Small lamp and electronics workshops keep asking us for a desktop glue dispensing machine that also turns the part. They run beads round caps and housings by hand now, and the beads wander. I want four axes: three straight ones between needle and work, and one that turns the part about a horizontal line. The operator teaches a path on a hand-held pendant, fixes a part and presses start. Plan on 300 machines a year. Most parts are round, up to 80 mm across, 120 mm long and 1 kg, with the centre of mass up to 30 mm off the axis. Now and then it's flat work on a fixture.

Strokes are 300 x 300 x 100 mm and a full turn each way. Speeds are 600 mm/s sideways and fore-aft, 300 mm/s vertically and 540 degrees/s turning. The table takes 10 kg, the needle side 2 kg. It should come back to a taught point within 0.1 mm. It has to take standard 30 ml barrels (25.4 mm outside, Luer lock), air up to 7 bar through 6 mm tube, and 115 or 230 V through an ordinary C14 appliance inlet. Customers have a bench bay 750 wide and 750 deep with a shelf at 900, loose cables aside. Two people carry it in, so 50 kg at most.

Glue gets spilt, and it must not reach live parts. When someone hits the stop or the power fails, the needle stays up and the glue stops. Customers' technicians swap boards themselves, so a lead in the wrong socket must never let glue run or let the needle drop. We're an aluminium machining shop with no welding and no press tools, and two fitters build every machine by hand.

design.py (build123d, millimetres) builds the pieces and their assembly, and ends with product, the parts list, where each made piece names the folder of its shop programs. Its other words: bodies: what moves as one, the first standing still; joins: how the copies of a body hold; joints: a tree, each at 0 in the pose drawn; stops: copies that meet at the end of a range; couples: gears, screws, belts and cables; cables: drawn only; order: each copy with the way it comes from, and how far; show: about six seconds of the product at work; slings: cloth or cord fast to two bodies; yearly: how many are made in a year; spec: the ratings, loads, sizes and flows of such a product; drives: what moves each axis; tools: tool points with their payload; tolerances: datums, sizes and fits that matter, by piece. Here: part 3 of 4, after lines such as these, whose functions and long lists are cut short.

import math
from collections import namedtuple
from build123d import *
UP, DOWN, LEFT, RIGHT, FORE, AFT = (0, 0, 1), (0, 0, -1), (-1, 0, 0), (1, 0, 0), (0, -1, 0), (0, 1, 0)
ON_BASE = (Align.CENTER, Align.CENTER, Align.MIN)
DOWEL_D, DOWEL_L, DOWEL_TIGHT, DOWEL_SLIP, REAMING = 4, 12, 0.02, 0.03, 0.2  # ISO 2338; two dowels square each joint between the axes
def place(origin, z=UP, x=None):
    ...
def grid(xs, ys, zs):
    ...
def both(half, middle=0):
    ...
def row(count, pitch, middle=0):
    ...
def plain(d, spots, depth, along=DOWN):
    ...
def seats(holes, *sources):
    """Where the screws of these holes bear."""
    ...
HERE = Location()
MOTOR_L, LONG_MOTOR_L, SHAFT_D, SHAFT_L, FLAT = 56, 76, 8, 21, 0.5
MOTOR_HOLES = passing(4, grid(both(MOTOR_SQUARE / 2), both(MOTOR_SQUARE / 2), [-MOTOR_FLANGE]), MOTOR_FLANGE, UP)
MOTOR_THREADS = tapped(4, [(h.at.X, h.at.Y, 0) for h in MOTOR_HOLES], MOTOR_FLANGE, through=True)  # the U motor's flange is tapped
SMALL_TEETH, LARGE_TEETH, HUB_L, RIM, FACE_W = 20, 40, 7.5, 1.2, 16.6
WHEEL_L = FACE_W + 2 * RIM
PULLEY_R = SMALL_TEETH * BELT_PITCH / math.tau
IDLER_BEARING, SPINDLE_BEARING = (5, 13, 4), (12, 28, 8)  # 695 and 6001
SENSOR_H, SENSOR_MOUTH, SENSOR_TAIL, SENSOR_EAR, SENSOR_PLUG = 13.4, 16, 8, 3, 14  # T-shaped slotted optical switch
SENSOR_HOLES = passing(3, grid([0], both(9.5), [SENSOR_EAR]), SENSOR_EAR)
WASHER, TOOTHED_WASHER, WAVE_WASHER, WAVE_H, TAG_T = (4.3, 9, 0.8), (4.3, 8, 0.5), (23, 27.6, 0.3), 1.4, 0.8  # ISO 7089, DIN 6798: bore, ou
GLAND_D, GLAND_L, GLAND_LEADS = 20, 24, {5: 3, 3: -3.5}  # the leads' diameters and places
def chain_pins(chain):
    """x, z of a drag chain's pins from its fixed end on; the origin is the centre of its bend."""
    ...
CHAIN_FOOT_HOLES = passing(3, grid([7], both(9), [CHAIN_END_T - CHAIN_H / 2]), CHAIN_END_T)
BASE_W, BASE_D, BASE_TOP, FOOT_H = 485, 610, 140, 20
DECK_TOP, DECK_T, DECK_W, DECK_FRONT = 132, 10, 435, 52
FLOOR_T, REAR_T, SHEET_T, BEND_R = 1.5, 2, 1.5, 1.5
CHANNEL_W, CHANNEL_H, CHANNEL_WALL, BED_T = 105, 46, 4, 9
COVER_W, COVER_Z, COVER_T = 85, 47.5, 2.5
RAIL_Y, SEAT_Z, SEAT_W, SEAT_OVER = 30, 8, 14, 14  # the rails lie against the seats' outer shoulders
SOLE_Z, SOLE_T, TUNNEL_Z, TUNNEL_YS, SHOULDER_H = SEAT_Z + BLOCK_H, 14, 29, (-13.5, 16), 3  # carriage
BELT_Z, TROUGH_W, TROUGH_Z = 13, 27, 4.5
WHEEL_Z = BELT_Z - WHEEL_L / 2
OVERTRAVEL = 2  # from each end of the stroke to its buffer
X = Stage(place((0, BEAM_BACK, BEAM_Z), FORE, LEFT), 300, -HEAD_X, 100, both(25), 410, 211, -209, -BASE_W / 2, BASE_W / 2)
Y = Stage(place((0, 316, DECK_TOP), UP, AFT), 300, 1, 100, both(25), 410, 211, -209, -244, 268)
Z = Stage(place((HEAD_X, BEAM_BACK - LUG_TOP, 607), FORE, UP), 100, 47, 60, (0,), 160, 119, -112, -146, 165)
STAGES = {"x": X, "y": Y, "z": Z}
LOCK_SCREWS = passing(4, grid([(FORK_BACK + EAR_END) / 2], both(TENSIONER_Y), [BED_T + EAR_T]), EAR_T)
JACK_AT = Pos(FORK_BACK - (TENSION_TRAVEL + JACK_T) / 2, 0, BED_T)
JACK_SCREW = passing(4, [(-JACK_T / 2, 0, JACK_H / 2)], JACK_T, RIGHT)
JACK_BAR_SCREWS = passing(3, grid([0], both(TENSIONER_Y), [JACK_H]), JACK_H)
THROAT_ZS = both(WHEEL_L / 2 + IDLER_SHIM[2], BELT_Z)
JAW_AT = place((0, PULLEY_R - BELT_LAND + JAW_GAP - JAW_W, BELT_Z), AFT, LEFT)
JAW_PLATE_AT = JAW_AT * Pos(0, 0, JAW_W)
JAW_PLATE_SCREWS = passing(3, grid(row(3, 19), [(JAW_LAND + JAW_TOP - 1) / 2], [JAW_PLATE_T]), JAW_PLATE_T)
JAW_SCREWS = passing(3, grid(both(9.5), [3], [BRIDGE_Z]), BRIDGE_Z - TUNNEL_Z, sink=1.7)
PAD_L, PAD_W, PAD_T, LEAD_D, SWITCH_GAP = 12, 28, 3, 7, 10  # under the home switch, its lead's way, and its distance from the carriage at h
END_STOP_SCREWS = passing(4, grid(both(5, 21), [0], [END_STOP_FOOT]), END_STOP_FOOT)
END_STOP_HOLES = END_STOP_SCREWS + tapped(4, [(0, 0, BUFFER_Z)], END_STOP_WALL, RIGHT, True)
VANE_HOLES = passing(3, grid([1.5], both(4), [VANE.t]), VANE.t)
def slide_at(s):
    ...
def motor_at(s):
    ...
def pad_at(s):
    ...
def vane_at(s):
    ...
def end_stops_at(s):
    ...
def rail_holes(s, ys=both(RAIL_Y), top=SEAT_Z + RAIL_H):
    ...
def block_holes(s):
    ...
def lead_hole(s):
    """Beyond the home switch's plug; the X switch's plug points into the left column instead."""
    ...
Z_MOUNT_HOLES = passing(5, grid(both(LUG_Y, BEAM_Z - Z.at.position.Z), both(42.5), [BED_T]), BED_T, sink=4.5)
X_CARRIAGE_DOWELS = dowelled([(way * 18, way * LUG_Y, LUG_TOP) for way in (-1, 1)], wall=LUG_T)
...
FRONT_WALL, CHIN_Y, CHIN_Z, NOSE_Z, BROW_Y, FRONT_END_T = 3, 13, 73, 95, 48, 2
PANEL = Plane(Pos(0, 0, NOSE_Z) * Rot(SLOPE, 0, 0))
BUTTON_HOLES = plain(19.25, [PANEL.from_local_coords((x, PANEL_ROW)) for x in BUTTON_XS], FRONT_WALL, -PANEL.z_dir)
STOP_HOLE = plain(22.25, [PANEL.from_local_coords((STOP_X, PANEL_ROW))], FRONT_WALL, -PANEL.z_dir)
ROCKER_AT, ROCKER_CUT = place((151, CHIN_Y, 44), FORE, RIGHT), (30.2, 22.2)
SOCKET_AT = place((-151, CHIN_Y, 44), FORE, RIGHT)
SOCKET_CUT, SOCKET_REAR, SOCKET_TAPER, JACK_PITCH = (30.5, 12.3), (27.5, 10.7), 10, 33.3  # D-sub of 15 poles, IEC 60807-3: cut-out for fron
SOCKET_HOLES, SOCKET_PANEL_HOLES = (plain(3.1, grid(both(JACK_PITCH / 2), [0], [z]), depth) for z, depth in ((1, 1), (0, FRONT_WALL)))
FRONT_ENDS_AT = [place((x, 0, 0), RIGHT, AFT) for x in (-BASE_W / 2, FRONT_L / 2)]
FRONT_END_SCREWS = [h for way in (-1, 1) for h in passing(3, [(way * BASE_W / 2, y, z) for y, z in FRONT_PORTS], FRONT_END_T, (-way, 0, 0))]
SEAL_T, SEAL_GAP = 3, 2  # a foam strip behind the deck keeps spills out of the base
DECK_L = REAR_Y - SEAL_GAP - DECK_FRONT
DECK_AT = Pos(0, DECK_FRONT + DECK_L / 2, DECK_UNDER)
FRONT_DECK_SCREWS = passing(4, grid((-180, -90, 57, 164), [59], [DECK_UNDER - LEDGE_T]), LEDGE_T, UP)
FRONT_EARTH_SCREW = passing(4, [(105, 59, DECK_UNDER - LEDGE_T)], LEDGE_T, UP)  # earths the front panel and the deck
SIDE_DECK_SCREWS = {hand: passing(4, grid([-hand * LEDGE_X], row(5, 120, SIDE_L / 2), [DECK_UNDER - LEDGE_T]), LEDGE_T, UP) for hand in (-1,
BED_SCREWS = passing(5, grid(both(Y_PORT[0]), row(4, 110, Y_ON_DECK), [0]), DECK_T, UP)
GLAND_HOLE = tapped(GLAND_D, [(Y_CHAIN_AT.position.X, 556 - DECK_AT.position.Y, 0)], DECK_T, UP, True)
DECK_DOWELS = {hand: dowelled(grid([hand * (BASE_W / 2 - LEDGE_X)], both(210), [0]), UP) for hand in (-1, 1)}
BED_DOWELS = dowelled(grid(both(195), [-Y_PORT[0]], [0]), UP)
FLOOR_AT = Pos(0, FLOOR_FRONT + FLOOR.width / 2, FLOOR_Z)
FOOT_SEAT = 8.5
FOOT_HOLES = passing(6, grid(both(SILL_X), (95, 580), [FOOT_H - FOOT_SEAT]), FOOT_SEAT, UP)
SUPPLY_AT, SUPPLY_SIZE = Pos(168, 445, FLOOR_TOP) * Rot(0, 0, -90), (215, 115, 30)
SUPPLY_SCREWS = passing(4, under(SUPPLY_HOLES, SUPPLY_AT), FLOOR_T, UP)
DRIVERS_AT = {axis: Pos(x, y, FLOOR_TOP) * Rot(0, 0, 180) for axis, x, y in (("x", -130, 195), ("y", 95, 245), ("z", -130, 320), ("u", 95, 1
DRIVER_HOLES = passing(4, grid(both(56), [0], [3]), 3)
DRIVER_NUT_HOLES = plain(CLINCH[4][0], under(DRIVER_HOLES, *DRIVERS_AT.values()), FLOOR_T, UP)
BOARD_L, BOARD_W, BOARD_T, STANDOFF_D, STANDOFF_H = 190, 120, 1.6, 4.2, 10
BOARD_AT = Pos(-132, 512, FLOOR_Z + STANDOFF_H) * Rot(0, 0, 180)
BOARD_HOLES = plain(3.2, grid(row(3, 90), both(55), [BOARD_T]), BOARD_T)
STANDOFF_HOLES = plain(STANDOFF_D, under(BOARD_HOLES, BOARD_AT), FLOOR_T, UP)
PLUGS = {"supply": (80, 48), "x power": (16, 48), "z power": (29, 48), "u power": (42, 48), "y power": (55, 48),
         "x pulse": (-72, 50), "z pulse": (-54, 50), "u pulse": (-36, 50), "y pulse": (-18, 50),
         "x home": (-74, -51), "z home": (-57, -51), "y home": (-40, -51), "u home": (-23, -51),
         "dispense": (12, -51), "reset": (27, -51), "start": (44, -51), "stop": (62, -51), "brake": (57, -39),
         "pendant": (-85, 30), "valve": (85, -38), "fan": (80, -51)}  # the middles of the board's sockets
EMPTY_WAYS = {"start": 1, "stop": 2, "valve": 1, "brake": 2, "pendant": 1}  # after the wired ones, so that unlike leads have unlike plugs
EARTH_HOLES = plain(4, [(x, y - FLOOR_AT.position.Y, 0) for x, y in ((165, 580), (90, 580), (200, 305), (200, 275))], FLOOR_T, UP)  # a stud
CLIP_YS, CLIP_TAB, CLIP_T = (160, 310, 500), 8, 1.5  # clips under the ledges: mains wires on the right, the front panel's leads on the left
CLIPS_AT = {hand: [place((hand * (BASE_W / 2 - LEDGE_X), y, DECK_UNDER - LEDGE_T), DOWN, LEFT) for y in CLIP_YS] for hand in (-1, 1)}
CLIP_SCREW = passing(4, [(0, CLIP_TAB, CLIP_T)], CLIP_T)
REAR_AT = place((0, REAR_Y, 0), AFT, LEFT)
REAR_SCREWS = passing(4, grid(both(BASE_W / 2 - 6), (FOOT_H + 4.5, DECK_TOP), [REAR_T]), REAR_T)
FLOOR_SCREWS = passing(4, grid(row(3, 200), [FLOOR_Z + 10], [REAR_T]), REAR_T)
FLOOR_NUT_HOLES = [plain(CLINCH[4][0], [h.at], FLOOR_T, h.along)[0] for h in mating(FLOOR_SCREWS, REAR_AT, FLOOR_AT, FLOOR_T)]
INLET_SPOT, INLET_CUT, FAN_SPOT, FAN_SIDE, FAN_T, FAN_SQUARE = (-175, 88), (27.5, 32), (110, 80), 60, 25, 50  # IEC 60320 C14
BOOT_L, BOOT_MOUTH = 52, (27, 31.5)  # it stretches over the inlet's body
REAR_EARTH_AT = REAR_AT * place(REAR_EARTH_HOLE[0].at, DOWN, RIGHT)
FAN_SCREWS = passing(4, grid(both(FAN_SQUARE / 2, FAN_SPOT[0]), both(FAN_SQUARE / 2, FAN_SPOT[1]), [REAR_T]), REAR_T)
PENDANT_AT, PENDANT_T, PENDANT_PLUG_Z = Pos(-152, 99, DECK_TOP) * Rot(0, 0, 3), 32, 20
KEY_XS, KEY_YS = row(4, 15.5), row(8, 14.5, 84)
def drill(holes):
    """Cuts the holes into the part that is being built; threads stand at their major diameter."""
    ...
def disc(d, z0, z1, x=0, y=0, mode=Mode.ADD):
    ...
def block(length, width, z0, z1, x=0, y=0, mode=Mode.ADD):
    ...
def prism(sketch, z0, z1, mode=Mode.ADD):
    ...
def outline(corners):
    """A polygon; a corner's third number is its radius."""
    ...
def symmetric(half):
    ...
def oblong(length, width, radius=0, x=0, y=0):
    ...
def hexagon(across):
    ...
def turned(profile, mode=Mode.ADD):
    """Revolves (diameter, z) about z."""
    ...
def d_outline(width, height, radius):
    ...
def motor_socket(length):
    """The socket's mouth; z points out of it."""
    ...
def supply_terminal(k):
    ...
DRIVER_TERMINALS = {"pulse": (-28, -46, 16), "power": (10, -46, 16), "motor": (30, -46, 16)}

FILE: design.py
def make_stepper_driver():
    with BuildPart() as driver:
        block(120, 75.5, 0, 3)
        block(102, 75.5, 3, 34)
        for x, length in ((-28, 24), (22, 36)):  # pluggable terminals
            block(length, 10, 10, 22, x, -41)
        with Locations((0, 12, 34)), GridLocations(8, 0, 10, 1):
            Box(3, 36, 3, mode=Mode.SUBTRACT)
        drill(DRIVER_HOLES)
    return driver.part


def make_fan():
    with BuildPart() as fan:
        prism(oblong(FAN_SIDE, FAN_SIDE, 4), 0, FAN_T)
        disc(57, 0, FAN_T, mode=Mode.SUBTRACT)
        disc(31, 0, FAN_T - 2)
        block(58, 3, 0, 3)
        block(3, 58, 0, 3)
        with Locations((0, 0, 13)), PolarLocations(20, 7):
            Box(14, 16, 1, rotation=(50, 0, 0))
        drill(plain(4.3, grid(both(FAN_SQUARE / 2), both(FAN_SQUARE / 2), [FAN_T]), FAN_T))
    return fan.part


def snap_body(cut, panel, depth):
    """The body of a snap-in part, with a barb at each end behind the panel."""
    prism(oblong(cut[0] - 0.2, cut[1] - 0.2, 2), -depth, 0)
    barbs = outline(symmetric([(cut[0] / 2 + 0.5, -panel - 0.05), (cut[0] / 2 - 0.2, -panel - 6)]))
    extrude(Plane.XZ * barbs, amount=4, both=True)
    for x in both(cut[0] / 2 - 1.8):
        block(1.4, cut[1], -depth + 2, -0.5, x, mode=Mode.SUBTRACT)


def make_mains_inlet():
    with BuildPart() as inlet:
        prism(oblong(31, 36, 2), 0, 3)
        snap_body(INLET_CUT, REAR_T, 24)
        prism(outline(symmetric([(10.5, -3), (10.5, 8), (6, 13)])), -14, 3, Mode.SUBTRACT)
        block(21, 9, 2, 3, y=-10, mode=Mode.SUBTRACT)  # fuse drawer
        for x, y in ((-7, 3), (7, 3), (0, 7)):
            block(2, 4, -32, 0, x, y)
    return inlet.part


def make_inlet_boot():  # covers the inlet's terminals and fuse holder
    with BuildPart() as boot:
        for wall, mode in ((1.2, Mode.ADD), (0, Mode.SUBTRACT)):
            prism(oblong(BOOT_MOUTH[0] + 2 * wall, BOOT_MOUTH[1] + 2 * wall, 2 + wall), 6 - BOOT_L - wall, -9, mode)
            disc(12 + 2 * wall, -BOOT_L, 6 - BOOT_L, y=4, mode=mode)
    return boot.part


def make_rocker_housing():
    with BuildPart() as housing:
        prism(oblong(34, 27, 1.5), 0, 2.2)
        snap_body(ROCKER_CUT, FRONT_WALL, 17)
        block(24, 18, -2, 2.2, mode=Mode.SUBTRACT)
        for x, y, _ in grid(both(5), both(5.5), [0]):
            block(0.8, 6.3, -26, -17, x, y)
    return housing.part


def make_rocker():
    with BuildPart() as rocker:
        extrude(Plane.XZ * outline([(-11.8, -2), (11.8, -2), (11.8, 7), (0, 3.6, 20), (-11.8, 3)]), amount=8.8, both=True)
    return rocker.part


BUTTON_TAGS, LAMP_TAGS = grid(both(4.75), [0], [-37]), grid([0], both(4.75), [-37])
CAP_D, LIT_CAP_D = 14.5, 11


def make_button_body(tags):
    with BuildPart() as body:
        turned([(0, -30), (17, -30), (17, -16), (19, -16), (19, 0), (22, 0), (22, 0.8), (19.5, 2), (15, 2), (15, -3), (0, -3)])
        for x, y, z in tags:
            block(0.5, 2.8, z, -30, x, y)
    return body.part


def make_button_cap(d):
    with BuildPart() as cap:
        turned([(0, -3), (6, -3), (6, -0.5), (d, -0.5), (d, 2.3, 0.5), (0, 2.3)])
    return cap.part


def make_button_ring():
    with BuildPart() as ring:
        turned([(LIT_CAP_D + 0.5, -3), (15, -3), (15, 1.7), (LIT_CAP_D + 0.5, 1.7)])
    return ring.part


def make_stop_body():
    with BuildPart() as body:
        turned([(0, -18), (22, -18), (22, 0), (27, 0), (27, 5), (16, 7), (16, 13), (0, 13)])
        block(16, 14, -40, -18)  # two contact blocks
    return body.part


def make_stop_head():
    with BuildPart() as head:
        turned([(0, 13), (32, 13), (32, 22, 2.5), (16, 24, 20), (0, 24)])
    return head.part


def d_shell(play=0):
    return outline(symmetric([(11 + play, -4 - play, 2), (12.5 + play, 4 + play, 2)]))


def make_pendant_socket():
    with BuildPart() as socket:
        prism(oblong(39.2, 12.5, 1), 0, 1)
        prism(d_shell(), 0, 7)
        prism(d_outline(*SOCKET_REAR, 2.5), -9, 0)
        drill(SOCKET_HOLES)
    return socket.part


def make_jack_screw():
    with BuildPart() as screw:
        disc(3, -10, 0)
        prism(hexagon(4.7), 0, 4.8)
    return screw.part


PLUG_L = 48


def make_pendant_plug():
    with BuildPart() as plug:
        extrude(Plane.XZ * outline(symmetric([(20, 0), (20, 13, 2), (13, 16, 2), (11.5, 30, 3), (6, 35)])), amount=7.5, both=True)
        turned([(0, 30), (12, 30), (9, PLUG_L), (0, PLUG_L)])
        for z in (38, 41, 44):  # ribs of the strain relief
            disc(12, z, z + 1.5)
        for x in both(JACK_PITCH / 2):  # thumb screws
            disc(4, 12, 22, x)
            disc(6.5, 22, 35, x)
            disc(5.8, 0, 5, x, mode=Mode.SUBTRACT)
        prism(d_shell(-0.02), 0, 6, Mode.SUBTRACT)  # the shell's dimples grip
    return plug.part


def pendant_outline(grow=0):
    half = [(43 + grow, -grow, 9), (41 + grow, 88, 60), (59 + grow, 124, 40), (60 + grow, 220 + grow, 14)]
    return outline(half + [(0, 229 + grow, 200)] + symmetric(half)[len(half):])


def make_pendant_case():
    with BuildPart() as case:
        prism(pendant_outline(), 0, PENDANT_T)
        fillet(case.edges().group_by(Axis.Z)[-1] + case.edges().group_by(Axis.Z)[0], 6)
        prism(oblong(74, 56, 2, y=177), PENDANT_T - 2.5, PENDANT_T, Mode.SUBTRACT)
        prism(oblong(68, 122, 5, y=sum(KEY_YS) / len(KEY_YS)), PENDANT_T - 1, PENDANT_T, Mode.SUBTRACT)
        extrude(place((0, 0, PENDANT_PLUG_Z), FORE, RIGHT) * d_shell(), amount=6, dir=FORE)
    return case.part


def make_pendant_bumper():
    with BuildPart() as bumper:
        prism(pendant_outline(0.8), 12, 15)
        prism(oblong(91, 26, 10, y=7), 7, 22)
        prism(pendant_outline(), 7, 22, Mode.SUBTRACT)
        block(42, 20, 12, 22, y=-8, mode=Mode.SUBTRACT)
    return bumper.part


def make_pendant_screen():
    with BuildPart() as screen:
        prism(oblong(73, 55, 2, y=177), PENDANT_T - 2.5, PENDANT_T - 1.5)
    return screen.part


KEYS = {"number": [(x, y) for x in KEY_XS[:3] for y in KEY_YS[:4]] + [(x, KEY_YS[7]) for x in row(3, 23)],
        "function": [(KEY_XS[3], KEY_YS[k]) for k in (0, 1, 2, 3, 5, 6)],
        "jog": [(x, y) for x in KEY_XS[:3] for y in KEY_YS[4:7] if (x, y) != (KEY_XS[1], KEY_YS[5])],
        "command": [(KEY_XS[1], KEY_YS[5]), (KEY_XS[3], KEY_YS[4])]}


def make_pendant_keys(kind):
    with BuildPart() as keys:
        with BuildSketch(Plane.XY.offset(PENDANT_T - 1)):
            with Locations(KEYS[kind]):
                RectangleRounded(13, 11, 2)
        extrude(amount=1.6)
    return keys.part


def make_foot():
    with BuildPart() as foot:
        turned([(6.4, 0), (38, 0), (32, -FOOT_H, 2), (13, -FOOT_H), (13, -FOOT_SEAT), (6.4, -FOOT_SEAT)])
    return foot.part


def make_grommet(hole, flange, sheet):
    with BuildPart() as grommet:
        turned([(hole - 4, 2, 0.4), (flange, 2, 0.8), (flange, 0, 0.8), (hole, 0), (hole, -sheet), (flange, -sheet, 0.8), (flange, -sheet - 2, 0.8), (hole - 4, -sheet - 2, 0.4)])
    return grommet.part


def make_wire_clip():
    with BuildPart() as clip:
        extrude(Plane.XZ * oblong(14, 16, 3, y=8), amount=2.5, both=True)
        prism(oblong(8, CLIP_TAB + 7, 2, y=CLIP_TAB / 2 + 1), 0, CLIP_T)
        extrude(Plane.XZ * oblong(11.6, 13, 2, y=8), amount=2.5, both=True, mode=Mode.SUBTRACT)
        block(0.6, 5, 14, 16, mode=Mode.SUBTRACT)
        drill(CLIP_SCREW)
    return clip.part


def make_cable_gland():
    with BuildPart() as gland:
        turned([(0, -DECK_T), (GLAND_D, -DECK_T), (GLAND_D, 0), (22, 0), (22, GLAND_L, 4), (0, GLAND_L)])
        prism(hexagon(24), 0, 5)
        prism(hexagon(24), 9, 18)
        disc(14, -DECK_T, GLAND_L - 10, mode=Mode.SUBTRACT)
        for d, x in GLAND_LEADS.items():
            disc(d, 0, GLAND_L, x, mode=Mode.SUBTRACT)
    return gland.part


def make_deck_seal():
    with BuildPart() as seal:
        block(DECK_W + 1, SEAL_T, 0, DECK_T, y=SEAL_T / 2)
    return seal.part


def make_cable_bush(hole, wall):  # snaps into a cable way
    bore, shank = hole - 1.6, hole - 0.1
    with BuildPart() as bush:
        turned([(bore, 1), (hole + 2, 1), (hole + 2, 0), (shank, 0), (shank, -wall - 0.05), (hole + 0.7, -wall - 0.05), (hole - 0.8, -wall - 2), (bore, -wall - 2)])
        block(hole + 1, 1.2, -wall - 2, -0.5, mode=Mode.SUBTRACT)
        block(1.2, hole + 1, -wall - 2, -0.5, mode=Mode.SUBTRACT)
    return bush.part


# ---------------------------------------------------------------- bought: air and glue
def stub(at, way, length=12):
    """A push-in port for 6 mm tube, whose mouth is at that point."""
    with Locations(place(at, way)):
        Cylinder(5.5, length, align=(Align.CENTER, Align.CENTER, Align.MAX))


def make_gauge_case():
    with BuildPart() as case:
        turned([(0, -34), (11, -34), (11, -22), (40, -22), (40, 0), (47, 0), (47, 6, 3), (39, 6), (38, 3), (38, 0), (0, 0)])
    return case.part


def make_gauge_dial():
    with BuildPart() as dial:
        disc(38, 0, 2)
        disc(2, 0, 2, mode=Mode.SUBTRACT)
        with Locations((0, 0, 2)), PolarLocations(15.5, 11, -45, 270, endpoint=True):
            Box(4, 0.7, 0.8, mode=Mode.SUBTRACT)
        with Locations((0, 0, 2)), PolarLocations(16.5, 51, -45, 270, endpoint=True):
            Box(2, 0.3, 0.8, mode=Mode.SUBTRACT)
        for x in both(4):  # the dial's screws
            disc(3, 2, 2.5, x, -12)
    return dial.part


def make_gauge_pointer():
    with BuildPart() as pointer:
        disc(2, 0, 2)
        disc(5, 2, 3.5)
        prism(Rot(0, 0, 225) * outline([(-7, -1.2), (14, -0.3), (14, 0.3), (-7, 1.2)]), 2.6, 3.2)
    return pointer.part


REGULATOR_PORTS = {"in": (10, -12, -52), "out": (10, 10, -52), "gauge": (-12, 10, -52)}


def make_regulator_body():
    with BuildPart() as body:
        prism(oblong(40, 40, 5), -42, -SHEET_T)
        disc(30, -SHEET_T, 10)
        prism(hexagon(10), 10, 24)
        for mouth in REGULATOR_PORTS.values():
            stub(mouth, DOWN)
    return body.part


def make_regulator_knob():
    with BuildPart() as knob:
        turned([(0, 10), (29, 10), (28, 40, 2), (14, 40), (13, 39), (0, 39)])
        prism(hexagon(10), 10, 24, Mode.SUBTRACT)
        with Locations((0, 0, 18)), PolarLocations(15, 12):
            Cylinder(1.6, 24, align=ON_BASE, mode=Mode.SUBTRACT)
    return knob.part


def ring_nut(thread, outside, height):
    with BuildPart() as part:
        disc(outside, 0, height)
        disc(thread, 0, height, mode=Mode.SUBTRACT)
        with PolarLocations(outside / 2 + 0.5, 12):
            Cylinder(1.3, height, align=ON_BASE, mode=Mode.SUBTRACT)
    return part.part


THROTTLE_PORTS = {"in": (10, 0, -40), "vacuum": (10, 15, -40)}


def make_suck_back_valve():  # a needle valve that feeds a small ejector
    with BuildPart() as valve:
        block(27, 31, -30, -SHEET_T, 4.5, 6.5)
        turned([(0, -SHEET_T), (12, -SHEET_T), (12, 7), (5, 7), (5, 13), (0, 13)])
        prism(hexagon(4), 13, 18)
        for mouth in THROTTLE_PORTS.values():
            stub(mouth, DOWN)
    return valve.part


def make_suck_back_knob():
    with BuildPart() as knob:
        turned([(0, 13), (11.5, 13), (11.5, 21, 1), (0, 21)])
        prism(hexagon(4), 13, 18, Mode.SUBTRACT)
    return knob.part


VALVE_PORTS = {"supply": (-22, -20, 9), "exhaust": (8, -20, 30), "out": (14, 20, 9), "coil": (56, -24, 9)}


def make_solenoid_valve():
    with BuildPart() as valve:
        block(61, 27, 0, VALVE_T, x=3.5)
        block(32, 35, 0, VALVE_T, 50, -6.5)  # coil and plug
        for x, y in ((-8, -20), (8, -20), (0, 20)):  # elbows
            block(12, 14, 3, 15, x, y)
        for name, side in (("exhaust", UP), ("supply", LEFT), ("out", RIGHT)):
            stub(VALVE_PORTS[name], side, 16)
        drill(VALVE_HOLES)
    return valve.part


def make_bulkhead_fitting():
    with BuildPart() as fitting:
        prism(hexagon(14), 0, 6)
        disc(12, -14, 13)
        disc(6, -14, 9, mode=Mode.SUBTRACT)
        disc(8, 9, 13, mode=Mode.SUBTRACT)
    return fitting.part


TEE_PORTS = {"run": (0, 0, 29), "branch": (16, 0, 12)}


def make_tube_tee():  # its stem plugs into the inlet's fitting, so the ejector gets the full line pressure
    with BuildPart() as tee:
        disc(6, -12, 0)
        stub(TEE_PORTS["run"], UP, TEE_PORTS["run"][2])
        stub(TEE_PORTS["branch"], RIGHT, TEE_PORTS["branch"][0])
        disc(4, -12, TEE_PORTS["run"][2], mode=Mode.SUBTRACT)
        drill(plain(3.5, [TEE_PORTS["branch"]], TEE_PORTS["branch"][0], LEFT))
    return tee.part


def make_collars(levels):
    with BuildPart() as collars:
        for z in levels:
            turned([(d, z + math.copysign(1, z) * rise) for d, rise in ((6, -4), (8, -4), (8, 1), (13, 1), (13, 3), (6, 3))])
    return collars.part


def make_tube_union():
    with BuildPart() as union:
        turned([(6, 3), (4, 3), (4, -3), (6, -3), (6, -11), (8, -11), (8, -15), (14, -15, 1), (14, -4), (13, 0), (14, 4), (14, 15, 1), (8, 15), (8, 11), (6, 11)])
    return union.part


def make_barrel():
    with BuildPart() as barrel:
        turned([(0, 0), (LUER_D, 0), (LUER_D, LUER_L), (BARREL_D, LUER_L + BARREL_CONE, 3), (BARREL_D, BARREL_L), (0, BARREL_L)])
        prism(oblong(BARREL_D + 1, 44, 9), BARREL_L - 3, BARREL_L)
        turned([(0, 0), (7, 0), (7, 5), (2, 5), (2, LUER_L + 1), (BARREL_BORE, LUER_L + 12), (BARREL_BORE, BARREL_L), (0, BARREL_L)], Mode.SUBTRACT)
    return barrel.part


def make_piston():
    wiper = BARREL_BORE + 0.06
    with BuildPart() as piston:
        turned([(0, 0), (wiper, 10), (wiper, 22), (BARREL_BORE - 2, 22), (BARREL_BORE - 2, 11), (0, 2)])
    return piston.part


def make_needle():
    with BuildPart() as needle:
        turned([(NEEDLE_BORE, 5), (7, 5), (7, 0), (4, -NEEDLE_HUB), (1.3, -NEEDLE_HUB), (1.3, -NEEDLE_HUB - NEEDLE_L), (NEEDLE_BORE, -NEEDLE_HUB - NEEDLE_L)])
    return needle.part


def make_barrel_adapter():  # its hooks turn under the barrel's ears
    with BuildPart() as adapter:
        extrude(Plane.YZ * outline(symmetric([(25.5, 0), (25.5, -3), (17, -3), (17, -6), (28, -6), (28, 3, 2), (8, 8)])), amount=11.5, both=True)
        turned([(0, -12), (BARREL_BORE, -12), (BARREL_BORE, 0), (26, 0), (26, 5), (12, 9), (12, 18), (8, 20), (8, 24), (12, 25), (12, ADAPTER_H), (0, ADAPTER_H)])
        disc(4, -12, ADAPTER_H, mode=Mode.SUBTRACT)
    return adapter.part


# ---------------------------------------------------------------- where each copy sits, and the order in which it goes in
COPIES, BODIES, JOINS = {}, {"frame": []}, []


def fit(piece, body, *places):
    """Adds copies of a piece to a body, and gives their names."""
    known = COPIES.setdefault(piece, [])
    names = [f"{piece}-{len(known) + k + 1}" for k in range(len(places))]
    known += places
    BODIES.setdefault(body, []).extend(names)
    return names


def way(at, local=UP):
    return [round(v, 4) for v in (at * Pos(local)).position - at.position]


def spot(at, local=(0, 0, 0)):
    return tuple(round(v, 3) for v in (at * Pos(local)).position)


def step(names, side, travel=40):
    return [{"put": names, "from": list(side), "travel": travel}]


def put(piece, body, places, side=UP, travel=40):
    """Steps that bring copies in; side is in each copy's own coordinates."""
    places = places if isinstance(places, list) else [places]
    by_side = {}
    for name, at in zip(fit(piece, body, *places), places):
        by_side.setdefault(tuple(way(at, side)), []).append(name)
    return [s for side, names in by_side.items() for s in step(names, side, travel)]


def unit(pieces, body, at, side=UP, travel=60):
    return step([name for piece in pieces for name in fit(piece, body, at)], way(at, side), travel)


def aside(name, steps, side, travel):
    return [{"group": name, "steps": steps}] + step(["@" + name], side, travel)


def last(piece, back=0):
    return f"{piece}-{len(COPIES[piece]) - back}"


def join(piece, other, how, count=1):
    JOINS.extend([last(piece, k), last(other), how] for k in range(count))
    return []

def bush(hole, body, at, wall):
    name = f"Cable bush {hole.d}"
    return put(name, body, seats([hole], at), travel=20) + join(name, wall, "snap")


def on_washers(piece, body, places, travel=40):
    return put("Washer M4", body, places, travel=travel) + put(piece, body, [at * Pos(0, 0, WASHER[2]) for at in places], travel=travel)


def dowels(piece, body, holes, at):
    """Presses dowels into the holes of a piece."""
    return put("Dowel", body, [seat * Pos(0, 0, -DOWEL_L / 2) for seat in seats(holes, at)], travel=20) + join("Dowel", piece, "press", len(holes))


def set_screws(length, body, at, flat, radius):
    """One on the shaft's flat, the other a quarter turn on."""
    return put(f"Set screw M4x{length}", body, [at * place((flat + length, 0, 0), RIGHT), at * place((0, radius + length, 0), AFT)])


def earth_tag(at, fastener):
    tag = at * Pos(0, 0, TOOTHED_WASHER[2])
    return put("Toothed washer M4", "frame", at) + put("Earth lug", "frame", tag) + on_washers(fastener, "frame", [tag * Pos(0, 0, TAG_T)])


def earth_point(piece, at, sheet):
    return put("Earth stud", "frame", at, DOWN) + join("Earth stud", piece, "press") + earth_tag(at * Pos(0, 0, sheet), "Lock nut M4")


def motor_plug_at(axis):
    return (U_MOTOR_AT if axis == "u" else STAGES[axis].at * motor_at(STAGES[axis])) * motor_socket(LONG_MOTOR_L if axis == "y" else MOTOR_L)


def motor_steps(axis, body, at):
    """A motor with its pulley, which passes through the motor's register."""
    name, rotor, pulley = MOTORS[axis], axis + " rotor", at * Pos(0, 0, WHEEL_Z)
    still = [copy for part in ["caps", "stator"] + ["brake"] * (axis == "z") for copy in fit(f"{name} {part}", body, at)]
    return (step(still + fit(name + " rotor", rotor, at), way(at)) + put("Motor pulley", rotor, pulley) + set_screws(3, rotor, at * Pos(0, 0, BELT_Z), SHAFT_D / 2 - FLAT, SHAFT_D / 2)
            + put("Motor plug", body, motor_plug_at(axis), travel=20) + join("Motor plug", name + " caps", "press"))


def bearing(name, inner, outer, at, side=UP, travel=60):
    return step(fit(name + " inner ring", inner, at) + fit(name + " outer ring", outer, at), way(at, side), travel)


def idler_steps(axis, body, at):
    wheel, idler = axis + " idler", at * Pos(0, 0, WHEEL_Z)
    turning = (put("Idler pulley", wheel, idler) + bearing("Idler bearing", body, wheel, idler, DOWN) + put("Idler sleeve", body, idler * Pos(0, 0, IDLER_BEARING[2]))
               + bearing("Idler bearing", body, wheel, idler * Pos(0, 0, WHEEL_L - IDLER_BEARING[2])) + join("Idler bearing outer ring", "Idler pulley", "press", 2))
    return (put("Tensioner", body, at) + put("Idler shim", body, at * Pos(0, 0, THROAT_ZS[0]), RIGHT) + aside(wheel + " wheel", turning, way(at, RIGHT), 40)
            + put("Idler axle", body, at) + join("Idler axle", "Tensioner", "press"))


MOTORS = {"x": "Motor", "y": "Long motor", "z": "Z motor", "u": "U motor"}
JOINTS, COUPLES, STOPS, DRIVES = [], [], [], []


def hinge(name, on, moves, at, **more):
    JOINTS.append({"name": name, "type": "hinge", "on": on, "moves": moves, "at": spot(at), "axis": way(at), **more})


def stage_steps(axis, body, slide, bed, carriage, pins, direction, rated, peak, speed, **more):
    """One belt-driven axis: rails, motor, idler, belt, carriage, buffers and home switch."""
    s, length = STAGES[axis], "Short" if axis == "z" else "Long"
    moving, idler = slide_at(s), s.at * Pos(s.idler, 0, 0)
    steps = put(bed, body, s.at) + put(length + " rail", body, [s.at * Pos(0, y, SEAT_Z) for y in both(RAIL_Y)], travel=60) + put("Cap screw M3x10", body, seats(rail_holes(s), s.at), travel=60)
    steps += [each for h in lead_hole(s) for each in bush(h._replace(at=h.at + h.along * h.depth, along=-h.along), body, s.at, bed)]
    for x in s.blocks:
        steps += put("Rail block", slide, [moving * Pos(x, y, SEAT_Z) for y in both(RAIL_Y)], RIGHT, 350)
    loop = (idler_steps(axis, body, idler) + [{"put": fit(length + " belt", body, s.at * Pos(s.motor, 0, BELT_Z) * Rot(0, 0, 180)), "in_place": "threaded"}]
            + put("Belt clamp", slide, moving * JAW_AT, AFT) + put("Clamp plate", slide, moving * JAW_PLATE_AT) + put("Button screw M3x8", slide, seats(JAW_PLATE_SCREWS, moving * JAW_PLATE_AT)))
    steps += aside(axis + " belt", loop, way(s.at), 60)
    steps += aside(axis + " motor", motor_steps(axis, body, s.at * motor_at(s)), way(s.at, DOWN), 100) + put("Cap screw M4x12", body, seats(MOTOR_HOLES, s.at * motor_at(s)), travel=100)
    steps += put("Jack bar", body, idler * JACK_AT, travel=60) + put("Cap screw M3x16", body, seats(JACK_BAR_SCREWS, idler * JACK_AT), travel=60)
    steps += put("Cap screw M4x16", body, seats(JACK_SCREW, idler * JACK_AT)) + on_washers("Cap screw M4x16", body, seats(LOCK_SCREWS, idler), 60)
    rider = put(carriage, slide, moving) + dowels(carriage, slide, pins, moving) + put("Home vane", slide, moving * vane_at(s)) + put("Button screw M3x6", slide, seats(VANE_HOLES, moving * vane_at(s)))
    steps += aside(axis + " carriage", rider, way(s.at), 60) + put("Cap screw M3x10", slide, seats(block_holes(s), moving), travel=50) + put("Button screw M3x10", slide, seats(JAW_SCREWS, moving))
    for end, at in zip(("far", "home"), (s.at * at for at in end_stops_at(s))):
        steps += aside(f"{axis} {end} stop", put("End stop", body, at) + put("Buffer", body, seats(END_STOP_HOLES[-1:], at)), way(s.at), 60)
        steps += put("Cap screw M4x16", body, seats(END_STOP_SCREWS, at), travel=60)
    pad = s.at * pad_at(s)
    steps += put("Switch pad", body, pad, travel=60) + unit(["Home switch", "Home switch plug"], body, pad * Pos(0, 0, PAD_T))
    steps += put("Cap screw M3x12", body, seats(SENSOR_HOLES, pad * Pos(0, 0, PAD_T)), travel=60)

    sense = round(Vector(direction).dot(Vector(way(s.at, RIGHT))))
    ends = [sense * (end - s.pose) for end in both(s.travel / 2 + OVERTRAVEL)]
    JOINTS.append({"name": axis, "type": "slide", "on": body, "moves": slide, "at": spot(moving, (0, 0, SOLE_Z)), "axis": direction, "range": sorted(ends), **more})
    STOPS.extend({"joint": axis, "at": end, "between": [last(carriage), last("Buffer", 1 - k)]} for k, end in enumerate(ends))
    hinge(axis + " motor", body, axis + " rotor", s.at * motor_at(s))
    hinge(axis + " idler", body, axis + " idler", idler)
    COUPLES.append({"follows": axis + " motor", "drive": axis, "ratio": -sense * math.degrees(1 / PULLEY_R), "between": [last("Belt clamp"), last("Motor pulley")], "belt": last(length + " belt")})
    COUPLES.append({"follows": axis + " idler", "drive": axis + " motor", "between": [last("Idler pulley"), last("Motor pulley")], "belt": last(length + " belt")})
    DRIVES.append({"joint": axis, "by": [last(f"{MOTORS[axis]} {part}") for part in ("stator", "rotor")], "rated": rated, "peak": peak, "speed": speed})
    return steps


def chain_steps(piece, at, links, carrier):
    names = fit("Chain fixed end", "frame", links[0]) + fit(piece, "frame", at) + fit("Chain moving end", carrier, links[-1])
    return step(names, RIGHT, 60) + put("Button screw M3x8", "frame", seats(CHAIN_FOOT_HOLES, links[0]))


def front_steps():
    steps = put("Front panel", "frame", HERE)
    for hole, pieces in zip(BUTTON_HOLES, [["Push button", "Push button cap"]] * 2 + [["Start button", "Start button cap", "Start button ring"]]):
        at = place(hole.at, PANEL.z_dir, RIGHT)
        steps += unit(pieces, "frame", at) + [{"put": fit("Push button nut", "frame", at * Pos(0, 0, -FRONT_WALL - 3)), "path": [way(at, (0, 0, -40)), [0, 60, 0]]}]
    steps += unit(["Emergency stop", "Emergency stop head"], "frame", STOP_AT) + [{"put": fit("Emergency stop nut", "frame", STOP_AT * Pos(0, 0, -FRONT_WALL - 5)), "path": [way(at, (0, 0, -40)), [0, 60, 0]]}]
    return (steps + unit(["Mains switch", "Mains switch rocker"], "frame", ROCKER_AT) + join("Mains switch", "Front panel", "snap")
            + put("Pendant socket", "frame", SOCKET_AT) + put("Jack screw", "frame", seats(SOCKET_HOLES, SOCKET_AT))
            + put("Lock nut M3", "frame", [SOCKET_AT * place(h.at + h.along * h.depth, DOWN) for h in SOCKET_PANEL_HOLES], travel=60)
            + put("Front end plate", "frame", FRONT_ENDS_AT[0], DOWN) + put("Front end plate", "frame", FRONT_ENDS_AT[1]) + put("Button screw M3x10", "frame", seats(FRONT_END_SCREWS, HERE)))


def frame_steps():
    return (put("Deck", "frame", DECK_AT) + dowels("Deck", "frame", DECK_DOWELS[-1] + DECK_DOWELS[1], DECK_AT) + put("Cable gland", "frame", GLAND_AT)
            + put("Left side frame", "frame", SIDES_AT[-1], DOWN) + put("Right side frame", "frame", SIDES_AT[1], DOWN)
            + put("Cap screw M4x12", "frame", [at for hand, side in SIDES_AT.items() for at in seats(SIDE_DECK_SCREWS[hand], side)], travel=120)
            + aside("front", front_steps(), FORE, 40) + put("Cap screw M4x12", "frame", seats(FRONT_DECK_SCREWS, HERE), travel=120)
            + earth_tag(place(FRONT_EARTH_SCREW[0].at, DOWN, LEFT), "Cap screw M4x14")
            + put("Wire clip", "frame", CLIPS_AT[-1] + CLIPS_AT[1]) + put("Button screw M4x6", "frame", seats(CLIP_SCREW, *CLIPS_AT[-1], *CLIPS_AT[1]), travel=120))


def table_steps():
    axis = (stage_steps("y", "frame", "table", "Y bed", "Y saddle", SADDLE_DOWELS, AFT, 95, 130, 600) + put("Y end plate", "frame", [Y.at * at for at in Y_ENDS_AT])
            + put("Button screw M4x12", "frame", seats(Y_END_SCREWS, *[Y.at * at for at in Y_ENDS_AT])) + put("Y cover", "frame", Y.at)
            + put("Button screw M3x10", "frame", seats(Y_COVER_SCREWS, *[Y.at * at for at in Y_ENDS_AT]))
            + put("Table cheek", "table", CHEEKS_AT) + put("Cap screw M4x12", "table", seats(CHEEK_SCREWS, *CHEEKS_AT))
            + aside("table top", put("Table", "table", TABLE_AT) + dowels("Table", "table", TABLE_DOWELS + U_DOWELS, TABLE_AT), UP, 40)
            + put("Cap screw M4x12", "table", seats(TABLE_SCREWS, TABLE_AT)) + dowels("Y bed", "frame", BED_DOWELS, Y.at))
    return aside("y axis", axis, UP, 100) + put("Cap screw M5x20", "frame", seats(BED_SCREWS, DECK_AT), travel=130)


def rotary_steps():
    width = SPINDLE_BEARING[2]
    pulley = SPINDLE_AT * Pos(0, 0, SPINDLE_PULLEY_Z)
    cartridge = (put("Bearing housing", "table", CARTRIDGE_AT) + bearing("Spindle bearing", "spindle", "table", CARTRIDGE_AT * Pos(0, 0, STACK_L - width), DOWN)
                 + put("Inner sleeve", "spindle", CARTRIDGE_AT * Pos(0, 0, width), DOWN)
                 + bearing("Spindle bearing", "spindle", "table", CARTRIDGE_AT, DOWN)
                 + put("Spindle", "spindle", SPINDLE_AT, DOWN, 110)
                 + put("Nut sleeve", "spindle", CARTRIDGE_AT * Pos(0, 0, STACK_L), travel=60) + put("Spindle nut", "spindle", SPINDLE_AT * Pos(0, 0, NUT_Z), travel=60)
                 + put("Spindle pulley", "spindle", pulley) + set_screws(5, "spindle", pulley * Pos(0, 0, HUB_L / 2), SPINDLE_FLATS[1][0], (TAIL_D - SLIP) / 2))
    face = put("Faceplate", "spindle", FACEPLATE_AT) + put("Rotary vane", "spindle", FLAG_AT) + put("Button screw M3x6", "spindle", seats(FLAG_HOLES, FLAG_AT))
    head = (put("Rotary front plate", "table", U_FRONT_AT) + put("Wave washer", "table", CARTRIDGE_AT * Pos(0, 0, -WAVE_H))
            + aside("spindle cartridge", cartridge, AFT, 40) + put("Cap screw M4x16", "table", seats(CARTRIDGE_SCREWS, CARTRIDGE_AT), travel=110)
            + aside("faceplate", face, FORE, 30) + put("Cap screw M4x12", "spindle", seats(CENTRE_SCREW, FACEPLATE_AT))
            + put("Set screw M4x5", "spindle", SPINDLE_AT * place((SPINDLE_FLATS[0][0] + 5, 0, SPINDLE_FLATS[0][1]), RIGHT))
            + unit(["Home switch", "Home switch plug"], "table", U_SWITCH_AT, RIGHT, 100) + put("Cap screw M3x10", "table", seats(SENSOR_HOLES, U_SWITCH_AT)))
    drive = (put("Rotary motor plate", "table", MOUNT_AT) + aside("u motor", motor_steps("u", "table", U_MOTOR_AT), FORE, 40)
             + on_washers("Cap screw M4x16", "table", seats(MOTOR_THREADS, U_MOTOR_AT * Pos(0, 0, MOUNT_T)))
             + put("Rotary base plate", "table", U_FOOT_AT, DOWN) + put("Cap screw M4x12", "table", seats(MOUNT_SCREWS, U_FOOT_AT)))
    cover = (put("Rotary right cover", "table", U_SIDES_AT[1]) + put("Clinch nut M3", "table", [U_SIDES_AT[1] * place(h.at, DOWN) for h in ARM_NUT_HOLES]) + join("Clinch nut M3", "Rotary right cover", "press", 2)
             + put("Lead grommet", "table", U_SIDES_AT[1] * Pos(U_LEAD_HOLE[0].at + (0, 0, U_COVER_T))) + join("Lead grommet", "Rotary right cover", "snap"))
    steps = (aside("rotary drive", drive, UP, 40) + put("Cap screw M4x12", "table", seats(U_FOOT_SCREWS, U_FOOT_AT), travel=100)
             + aside("rotary head", head, FORE, 120) + put("Cap screw M4x12", "table", seats(U_FRONT_SCREWS[0::2], U_FRONT_AT))
             + [{"put": fit("Rotary belt", "table", SPINDLE_AT * Pos(0, 0, MOUNT_Y + BELT_Z) * Rot(0, 0, 180)), "in_place": "wound"}]
             + put("Rotary top plate", "table", U_TOP_AT) + put("Cap screw M4x12", "table", seats(U_FRONT_SCREWS[1::2], U_FRONT_AT))
             + put("Rotary rear plate", "table", U_REAR_AT) + put("Cap screw M4x12", "table", seats(U_REAR_SCREWS, U_REAR_AT))
             + put("Rotary left cover", "table", U_SIDES_AT[0]) + aside("rotary cover", cover, RIGHT, 40) + put("Button screw M3x6", "table", seats(U_SIDE_SCREWS, *U_SIDES_AT))
             + put("Chain bracket", "table", ARM_AT, RIGHT) + put("Button screw M3x8", "table", seats(ARM_SCREWS, ARM_AT))
             + chain_steps("Y drag chain", Y_CHAIN_AT, Y_LINKS, "table")
             + put("Cap screw M3x6", "table", seats(ARM_CHAIN_SCREWS, ARM_AT)))
    hinge("u", "table", "spindle", SPINDLE_AT, range=[-360, 360])
    hinge("u motor", "table", "u rotor", U_MOTOR_AT)
    COUPLES.append({"follows": "u motor", "drive": "u", "ratio": LARGE_TEETH / SMALL_TEETH, "between": [last("Motor pulley"), "Spindle pulley-1"], "belt": "Rotary belt-1"})
    DRIVES.append({"joint": "u", "by": [last("U motor stator"), last("U motor rotor")], "rated": 1.1, "peak": 2.2, "speed": 540})
    return steps


def bridge_steps():
    steps = dowels("Left side frame", "frame", SIDE_DOWELS[-1], SIDES_AT[-1]) + dowels("Right side frame", "frame", SIDE_DOWELS[1], SIDES_AT[1])
    steps += put("Left column", "frame", COLUMNS_AT[-1], LEFT) + put("Cap screw M6x16", "frame", seats(column_bolts(-1)[0], COLUMNS_AT[-1]), travel=50)
    steps += [each for hole in COLUMN_WAYS for each in bush(hole, "frame", COLUMNS_AT[-1], "Left column")]
    axis = stage_steps("x", "frame", "x slide", "Beam", "X carriage", X_CARRIAGE_DOWELS, RIGHT, 60, 110, 600) + bush(BEAM_WAY[0], "frame", X.at, "Beam")
    steps += aside("x axis", axis + dowels("Beam", "frame", BEAM_DOWELS[-1] + BEAM_DOWELS[1], X.at), RIGHT, 60)
    steps += put("Cap screw M5x16", "frame", seats(column_bolts(-1)[1], COLUMNS_AT[-1]), travel=50) + put("Right column", "frame", COLUMNS_AT[1], RIGHT)
    for piece, bolts in zip(("Cap screw M6x16", "Cap screw M5x16"), column_bolts(1)):
        steps += put(piece, "frame", seats(bolts, COLUMNS_AT[1]), travel=50)
    return (steps + put("Column cap", "frame", list(CAPS_AT.values())) + put("X cover", "frame", X_COVER_AT) + put("Beam back cover", "frame", BACK_COVER_AT)
            + put("Button screw M4x8", "frame", seats(CAP_HOLES, *CAPS_AT.values()) + seats(X_COVER_HOLES, X_COVER_AT) + seats(BACK_COVER_HOLES, BACK_COVER_AT)))


def head_steps():
    cover, top, bottom = Z.at * Pos(0, 0, COVER_Z), Z.at * Z_TOP_AT, Z.at * Z_BOTTOM_AT
    axis = (stage_steps("z", "x slide", "z slide", "Z body", "Z carriage", Z_CARRIAGE_DOWELS, UP, 60, 110, 300, after={"y": 80})
            + put("Z top plate", "x slide", top) + put("Z bottom plate", "x slide", bottom) + put("Cap screw M4x12", "x slide", seats(Z_END_SCREWS, top, bottom)))
    DRIVES[-1]["brake"] = True
    holder = (put("Holder bar", "z slide", BAR_AT) + put("Holder ring", "z slide", RING_AT, FORE) + put("Holder cup", "z slide", CUP_AT, FORE)
              + put("Cap screw M3x12", "z slide", seats(RING_SCREWS + CUP_SCREWS, BAR_AT)))
    syringe = (put("Syringe barrel", "z slide", BARREL_AT) + put("Syringe piston", "z slide", BARREL_AT * Pos(0, 0, PISTON_Z), travel=50) + join("Syringe piston", "Syringe barrel", "press")
               + put("Needle", "z slide", BARREL_AT, DOWN) + join("Needle", "Syringe barrel", "press")
               + [{**put("Barrel adapter", "z slide", ADAPTER_AT)[0], "turn": {"at": spot(ADAPTER_AT), "axis": UP, "angle": 90}}] + join("Barrel adapter", "Syringe barrel", "press"))
    return (aside("z axis", axis, FORE, 80) + put("Cap screw M5x12", "x slide", seats(Z_MOUNT_HOLES, Z.at), travel=70)
            + put("Z cover", "x slide", cover) + put("Button screw M4x8", "x slide", seats(Z_COVER_HOLES, cover))
            + put("Z motor hood", "x slide", HOOD_AT, DOWN, 100) + put("Cover screw with thread lock", "x slide", seats(HOOD_SCREWS, HOOD_AT))
            + put("Tube grommet", "x slide", seats(HOOD_TUBE_HOLE, HOOD_AT), UP) + join("Tube grommet", "Z motor hood", "snap")
            + chain_steps("X drag chain", X_CHAIN_AT, X_LINKS, "x slide")
            + put("Button screw M3x6", "x slide", seats(HOOD_CHAIN_SCREWS, HOOD_AT))
            + put("Tool plate", "z slide", TOOL_AT) + put("Cap screw M5x12", "z slide", seats(TOOL_ROWS[:2], TOOL_AT))
            + put("Holder spacer", "z slide", SPACER_AT) + aside("holder", holder, FORE, 40) + put("Cap screw M4x30", "z slide", seats(BAR_SCREWS, BAR_AT), travel=70)
            + aside("syringe", syringe, UP, 130) + put("Button screw M4x8", "z slide", RING_AT * place((0, -BARREL_D / 2 - 8, RING_T / 2), FORE))
            + put("Button screw M3x6", "z slide", CUP_AT * place((0, -LUER_D / 2 - 6, CUP_T / 2), FORE)))


def panel_nut(piece, at, height):
    """A nut that goes on from inside the air box."""
    return [{"put": fit(piece, "frame", at * Pos(0, 0, -SHEET_T - height)), "path": [way(at, (0, 0, -36 if piece == "Gauge nut" else -16)), [110, 0, 0]]}]


def air_steps():
    steps = put("Air box", "frame", AIR_AT)
    steps += put("Solenoid valve", "frame", VALVE_AT, FORE, 90) + put("Button screw M3x25", "frame", seats(VALVE_SCREWS, AIR_AT)) + put("Lock nut M3", "frame", seats(VALVE_HOLES, VALVE_AT), travel=30)
    for at in (OUTLET_AT, AIR_INLET_AT):
        steps += unit(["Bulkhead fitting", "Fitting collar"], "frame", at) + join("Fitting collar", "Bulkhead fitting", "press") + panel_nut("Panel nut M12", at, 3)
    steps += unit(["Gauge case", "Gauge dial", "Gauge pointer"], "frame", GAUGE_AT) + join("Gauge dial", "Gauge case", "press") + join("Gauge pointer", "Gauge dial", "press")
    steps += panel_nut("Gauge nut", GAUGE_AT, 4)
    for pieces, at, back, ring in ((["Regulator", "Regulator knob"], REGULATOR_AT, 43, "Regulator nut"), (["Suck back valve", "Suck back knob"], THROTTLE_AT, 24, "Panel nut M12")):
        steps += [{"put": [name for piece in pieces for name in fit(piece, "frame", at)], "path": [[0, back, 0], [110, 0, 0]]}] + join(*pieces, "press") + put(ring, "frame", at, travel=50)
    steps += [{"put": fit("Tube tee", "frame", TEE_AT), "path": [way(TEE_AT, (0, 0, 14)), [110, 0, 0]]}] + join("Tube tee", "Bulkhead fitting", "press")
    lid = (put("Air box cover", "frame", AIR_LID_AT) + put("Clinch nut M3", "frame", [AIR_LID_AT * place(h.at + h.along * SHEET_T, h.along) for h in LID_NUT_HOLES])
           + join("Clinch nut M3", "Air box cover", "press", len(LID_NUT_HOLES)))
    return (aside("air box lid", lid, LEFT, 40) + put("Button screw M4x6", "frame", seats(AIR_SCREWS, AIR_LID_AT))
            + aside("air box", steps, LEFT, 60) + put("Cover screw with thread lock", "frame", seats(LID_SCREWS, AIR_AT))
            + unit(["Tube union", "Tube union collars"], "x slide", UNION_AT, RIGHT) + join("Tube union collars", "Tube union", "press"))

def electric_steps():
    nuts = [FLOOR_AT * place(h.at, DOWN) for h in DRIVER_NUT_HOLES] + [FLOOR_AT * place(h.at + h.along * FLOOR_T, h.along) for h in FLOOR_NUT_HOLES]
    floor = (put("Floor", "frame", FLOOR_AT) + put("Clinch nut M4", "frame", nuts) + join("Clinch nut M4", "Floor", "press", len(nuts))
             + put("Standoff", "frame", [FLOOR_AT * Pos(h.at) for h in STANDOFF_HOLES], DOWN) + join("Standoff", "Floor", "press", len(STANDOFF_HOLES))
             + [each for h in EARTH_HOLES for each in earth_point("Floor", FLOOR_AT * Pos(h.at), FLOOR_T)]
             + put("Power supply", "frame", SUPPLY_AT) + on_washers("Button screw M4x6", "frame", seats(SUPPLY_SCREWS, FLOOR_AT))
             + put("Stepper driver", "frame", list(DRIVERS_AT.values())) + put("Button screw M4x8", "frame", seats(DRIVER_HOLES, *DRIVERS_AT.values()), travel=50)
             + put("Control board", "frame", BOARD_AT) + put("Button screw M3x6", "frame", seats(BOARD_HOLES, BOARD_AT)))
    rear = (put("Rear panel", "frame", REAR_AT) + earth_point("Rear panel", REAR_EARTH_AT, REAR_T)
            + put("Mains inlet", "frame", INLET_AT) + join("Mains inlet", "Rear panel", "snap") + put("Inlet boot", "frame", INLET_AT, DOWN) + join("Inlet boot", "Mains inlet", "press")
            + put("Fan", "frame", FAN_AT) + put("Cap screw M4x35", "frame", seats(FAN_SCREWS, REAR_AT)) + put("Lock nut M4", "frame", [REAR_AT * place(h.at - (0, 0, REAR_T + FAN_T), DOWN) for h in FAN_SCREWS]))
    return (put("Foot", "frame", [Pos(h.at + h.along * h.depth) for h in FOOT_HOLES], DOWN) + put("Cap screw M6x16", "frame", seats(FOOT_HOLES, HERE))
            + aside("floor", floor, AFT, BASE_D) + put("Deck seal", "frame", DECK_AT * Pos(0, DECK_L / 2, 0), AFT) + join("Deck seal", "Deck", "glue")
            + aside("rear panel", rear, AFT, 80) + put("Button screw M4x8", "frame", seats(REAR_SCREWS + FLOOR_SCREWS, REAR_AT))
            + unit(["Pendant case", "Pendant bumper", "Pendant screen"] + [f"Pendant {kind} keys" for kind in KEYS], "frame", PENDANT_AT) + join("Pendant case", "Deck", "rests")
            + put("Pendant plug", "frame", PLUGS_AT[0]) + join("Pendant plug", "Pendant case", "press") + put("Pendant plug", "frame", PLUGS_AT[1]) + join("Pendant plug", "Pendant socket", "press"))


STOP_AT = place(STOP_HOLE[0].at, PANEL.z_dir, RIGHT)
GLAND_AT = DECK_AT * place(GLAND_HOLE[0].at, DOWN, RIGHT)
ADAPTER_AT = BARREL_AT * Pos(0, 0, BARREL_L)
GAUGE_AT, THROTTLE_AT, REGULATOR_AT = (place(spot(AIR_AT, hole[0].at), FORE, RIGHT) for hole in (GAUGE_HOLE, THROTTLE_HOLE, REGULATOR_HOLE))
OUTLET_AT, AIR_INLET_AT = seats(OUTLET_HOLE + AIR_INLET_HOLE, AIR_AT)
TEE_AT = place(spot(AIR_INLET_AT, (0, 0, -14)), FORE, UP) * Rot(0, 0, 20)
UNION_AT = place((3, 375, 715)) * Rot(0, -38, 0) * Rot(0, 0, -90)
INLET_AT, FAN_AT = REAR_AT * Pos(*INLET_SPOT, REAR_T), REAR_AT * place((*FAN_SPOT, 0), DOWN, RIGHT)
PLUGS_AT = [PENDANT_AT * place((0, 0, PENDANT_PLUG_Z), FORE, RIGHT), SOCKET_AT * Pos(0, 0, 1)]
ORDER = frame_steps() + table_steps() + rotary_steps() + bridge_steps() + head_steps() + air_steps() + electric_steps()


# ---------------------------------------------------------------- cables and tubes
def cable(d, finish, *stops, laid=True):
    """Stops are points, (point, direction), or the name of the body that carries the points after it.
    A laid cable runs straight and rounds the corners at its points; a free one curves through them."""
    body, points = "frame", []
    for stop in stops:
        if isinstance(stop, str):
            body = stop
        else:
            points.append((body, Vector(stop[0]), Vector(stop[1])) if len(stop) == 2 else (body, Vector(stop), None))
    through = []
    for k, (body, at, direction) in enumerate(points):
        if direction is not None:
            through.append((body, at, direction))
            continue
        before, after = at - points[k - 1][1], points[k + 1][1] - at
        if laid:
            legs = ((-1, before), (1, after))
            room = min(5 * d, *(leg.length * (0.9 if points[k + side][2] == leg.normalized() else 0.45) for side, leg in legs))
            through += [(body, at + leg.normalized() * side * room, leg) for side, leg in legs]
        else:
            through.append((body, at, before.normalized() + after.normalized()))
    return {"d": d, "finish": finish, "through": [[body, [round(v, 2) for v in at], [round(v, 3) for v in heading.normalized()]] for body, at, heading in through]}


def on_board(name, leaving=True, pin=0):
    """A socket, or the pin that lies so many half pitches from its middle."""
    return spot(BOARD_AT, (PLUGS[name][0] + 1.25 * pin, PLUGS[name][1], BOARD_T)), UP if leaving else DOWN


def over_board(name, z, aft=0, pin=0):
    x, y, _ = on_board(name, pin=pin)[0]
    return x, y + aft, z


def at_driver(axis, terminal, aft=0, z=None):
    x, y, level = spot(DRIVERS_AT[axis], DRIVER_TERMINALS[terminal])
    return x, y + aft, z or level


def to_driver(axis, kind, lane):
    """From the board to a driver. Cables to the right side cross low, in a lane of their own; those to the front row pass over the rear one."""
    name, at = f"{axis} {kind}", DRIVERS_AT[axis].position
    x, front_row = over_board(name, 0)[0], axis in "xu"
    stops = [on_board(name), over_board(name, 72 if axis == "x" else 62)]
    if at.X > 0:
        stops += [(x + 8, lane, 44), (38, lane, 44), (at_driver(axis, kind)[0] - 6, 318, 72 if front_row else 46)]
    return stops + [at_driver(axis, kind, 44, 70)] * front_row + [at_driver(axis, kind, 14), (at_driver(axis, kind), FORE)]


def off_driver(axis, z):
    """From a driver's motor terminals, rearward and up."""
    return [(at_driver(axis, "motor"), AFT), at_driver(axis, "motor", 14), at_driver(axis, "motor", 44, z)]


def through_clips(hand, across, down, direction=AFT):
    return [(spot(at, (across, 0, down)), direction) for at in CLIPS_AT[hand][::direction[1]]]


def beyond(stop, length):
    return tuple(Vector(stop[0]) + Vector(stop[1]) * length)


def backward(stop):
    return stop[0], tuple(-Vector(stop[1]))


def port(at, local, direction):
    return spot(at, local), way(at, direction)


def in_chain(chain, at, across, carrier):
    """From a drag chain's fixed end to its moving end."""
    stops = [port(at, (x, across, -chain.radius), RIGHT) for x in (chain_pins(chain)[1][0], 0)]
    for turn in (45, 90, 135, 180):
        sin, cos = math.sin(math.radians(turn)), math.cos(math.radians(turn))
        stops += [carrier] * (turn == 135) + [port(at, (chain.radius * sin, across, -chain.radius * cos), (cos, 0, sin))]
    return stops + [port(at, (-chain.upper, across, chain.radius), LEFT)]


def up_column(aft, low, top):
    """Through the side frame and up inside the left column."""
    y, x = WAY_Y + aft, -BASE_W / 2 - 18 + low / 2
    return [((-215, y, WAY_Z + low), LEFT), ((-BASE_W / 2, y, WAY_Z + low), LEFT), ((x, y, WAY_Z + 20), UP), ((x, y, top), UP)]


def switch_plug(at):
    return port(at, (SENSOR_TAIL + SENSOR_PLUG, 0, SENSOR_H / 2), LEFT)


def switch_lead(s):
    """From behind a stage's body to its home switch."""
    return [port(s.at, h.at - (0, 0, back), UP) for h in lead_hole(s) for back in (BED_T, 2)] + [switch_plug(s.at * pad_at(s) * Pos(0, 0, PAD_T))]


def mains_wires():
    terminal = [(spot(SUPPLY_AT, supply_terminal(k)), DOWN) for k in range(9)]
    front, inlet_stud, rear_stud, supply_stud, front_stud, rear = (port(at, (-12, 0, 4), DOWN) for at in COPIES["Earth lug"])

    def from_inlet(x, y):
        return [port(INLET_AT, (x, y, -32), DOWN), port(INLET_AT, (0.3 * x, y, -BOOT_L), DOWN)]

    def earth(*stops):
        return cable(2.5, "green plastic", *stops[:-1], beyond(stops[-1], -30), stops[-1])

    wires = []
    for k, colour in enumerate(("brown plastic", "blue plastic")):  # live and neutral: inlet, mains switch, supply
        feed, back, end = through_clips(1, -3.5, 6 + 5 * k, FORE), through_clips(1, 3.5, 6 + 5 * k), terminal[8 - k]
        tag_in, tag_out = (port(ROCKER_AT, (x, 11 * k - 5.5, -26), side) for x, side in ((5, UP), (-5, DOWN)))
        wires += [cable(2.5, colour, *from_inlet(14 * k - 7, 3), *feed, beyond(feed[-1], 70), beyond(tag_in, -20), tag_in),
                  cable(2.5, colour, tag_out, beyond(tag_out, 24), beyond(back[0], -60), *back, beyond(back[-1], 22), (end[0][0], 522, 72), beyond(end, -24), end)]
    bond, nozzle = through_clips(1, 0, 8.5), from_inlet(0, 7)
    wires += [earth(*nozzle, beyond(nozzle[-1], 20), (153, 540, 68), inlet_stud), earth(backward(rear), beyond(rear, -22), (60, 580, 88), (78, 580, 88), rear_stud),
              earth(backward(front), beyond(front, -12), beyond(bond[0], -50), *bond, beyond(bond[-1], 30), (216, 530, 66), (216, 300, 66), front_stud),
              cable(2.5, "green plastic", backward(supply_stud), beyond(supply_stud, -30), beyond(terminal[6], -16), terminal[6])]
    for k, colour, pin in ((0, "red plastic", -1.6), (3, "black plastic", 1.6)):  # 24 V, along the floor
        x, lane = over_board("supply", 0, pin=pin)[0], 398 - pin
        wires.append(cable(2.5, colour, backward(terminal[k]), beyond(terminal[k], -18 - k), (95, 345 - pin, 66 + k), (60, lane, 33), (x, lane, 33), over_board("supply", 60, -24, pin),
                           over_board("supply", 60, pin=pin), on_board("supply", False, pin)))
    return wires


def board_leads():
    leads = [cable(d, colour, *to_driver(axis, kind, lane + 6 * (axis == "u")))
             for axis in DRIVERS_AT for kind, d, colour, lane in (("power", 4, "red plastic", 410), ("pulse", 3.5, "grey plastic", 422))]
    dispense, reset, start = (place(hole.at, PANEL.z_dir, RIGHT) for hole in BUTTON_HOLES)
    controls = (("dispense", dispense, BUTTON_TAGS), ("reset", reset, BUTTON_TAGS), ("start", start, BUTTON_TAGS + LAMP_TAGS), ("stop", STOP_AT, grid(row(4, 4), [0], [-40])))
    wires = [(name, port(at, tag, DOWN), pin) for name, at, tags in controls for tag, pin in zip(tags, row(len(tags) + EMPTY_WAYS.get(name, 0), 2))]
    for (name, tag, pin), (across, down, _) in zip(wires, grid(row(6, 1.7), (5, 6.8), [0])):  # two wires for each contact, and for the start button's lamp
        run = through_clips(-1, across, down)
        leads.append(cable(1.6, "yellow plastic" if name == "stop" else "grey plastic", tag, beyond(tag, 11), (tag[0][0], 90 - across, run[0][0][2]), beyond(run[0], -70 - across), *run,
                           beyond(run[-1], 20), over_board(name, 96, pin=pin), on_board(name, False, pin)))
    for pin, colour in ((-0.8, "red plastic"), (0.8, "black plastic")):
        tag = port(FAN_AT, (FAN_SIDE / 2, 18, 12 - pin), RIGHT)
        leads.append(cable(1.4, colour, tag, (over_board("fan", 0, pin=pin)[0], *tag[0][1:]), over_board("fan", tag[0][2], pin=pin), on_board("fan", False, pin)))
    socket, run = port(SOCKET_AT, (0, 0, -9), DOWN), through_clips(-1, 0, 11)
    return leads + [cable(4, "grey plastic", socket, beyond(socket, 30), beyond(run[0], -35), *run, beyond(run[-1], 16), over_board("pendant", 96, 34), over_board("pendant", 96), on_board("pendant", False))]
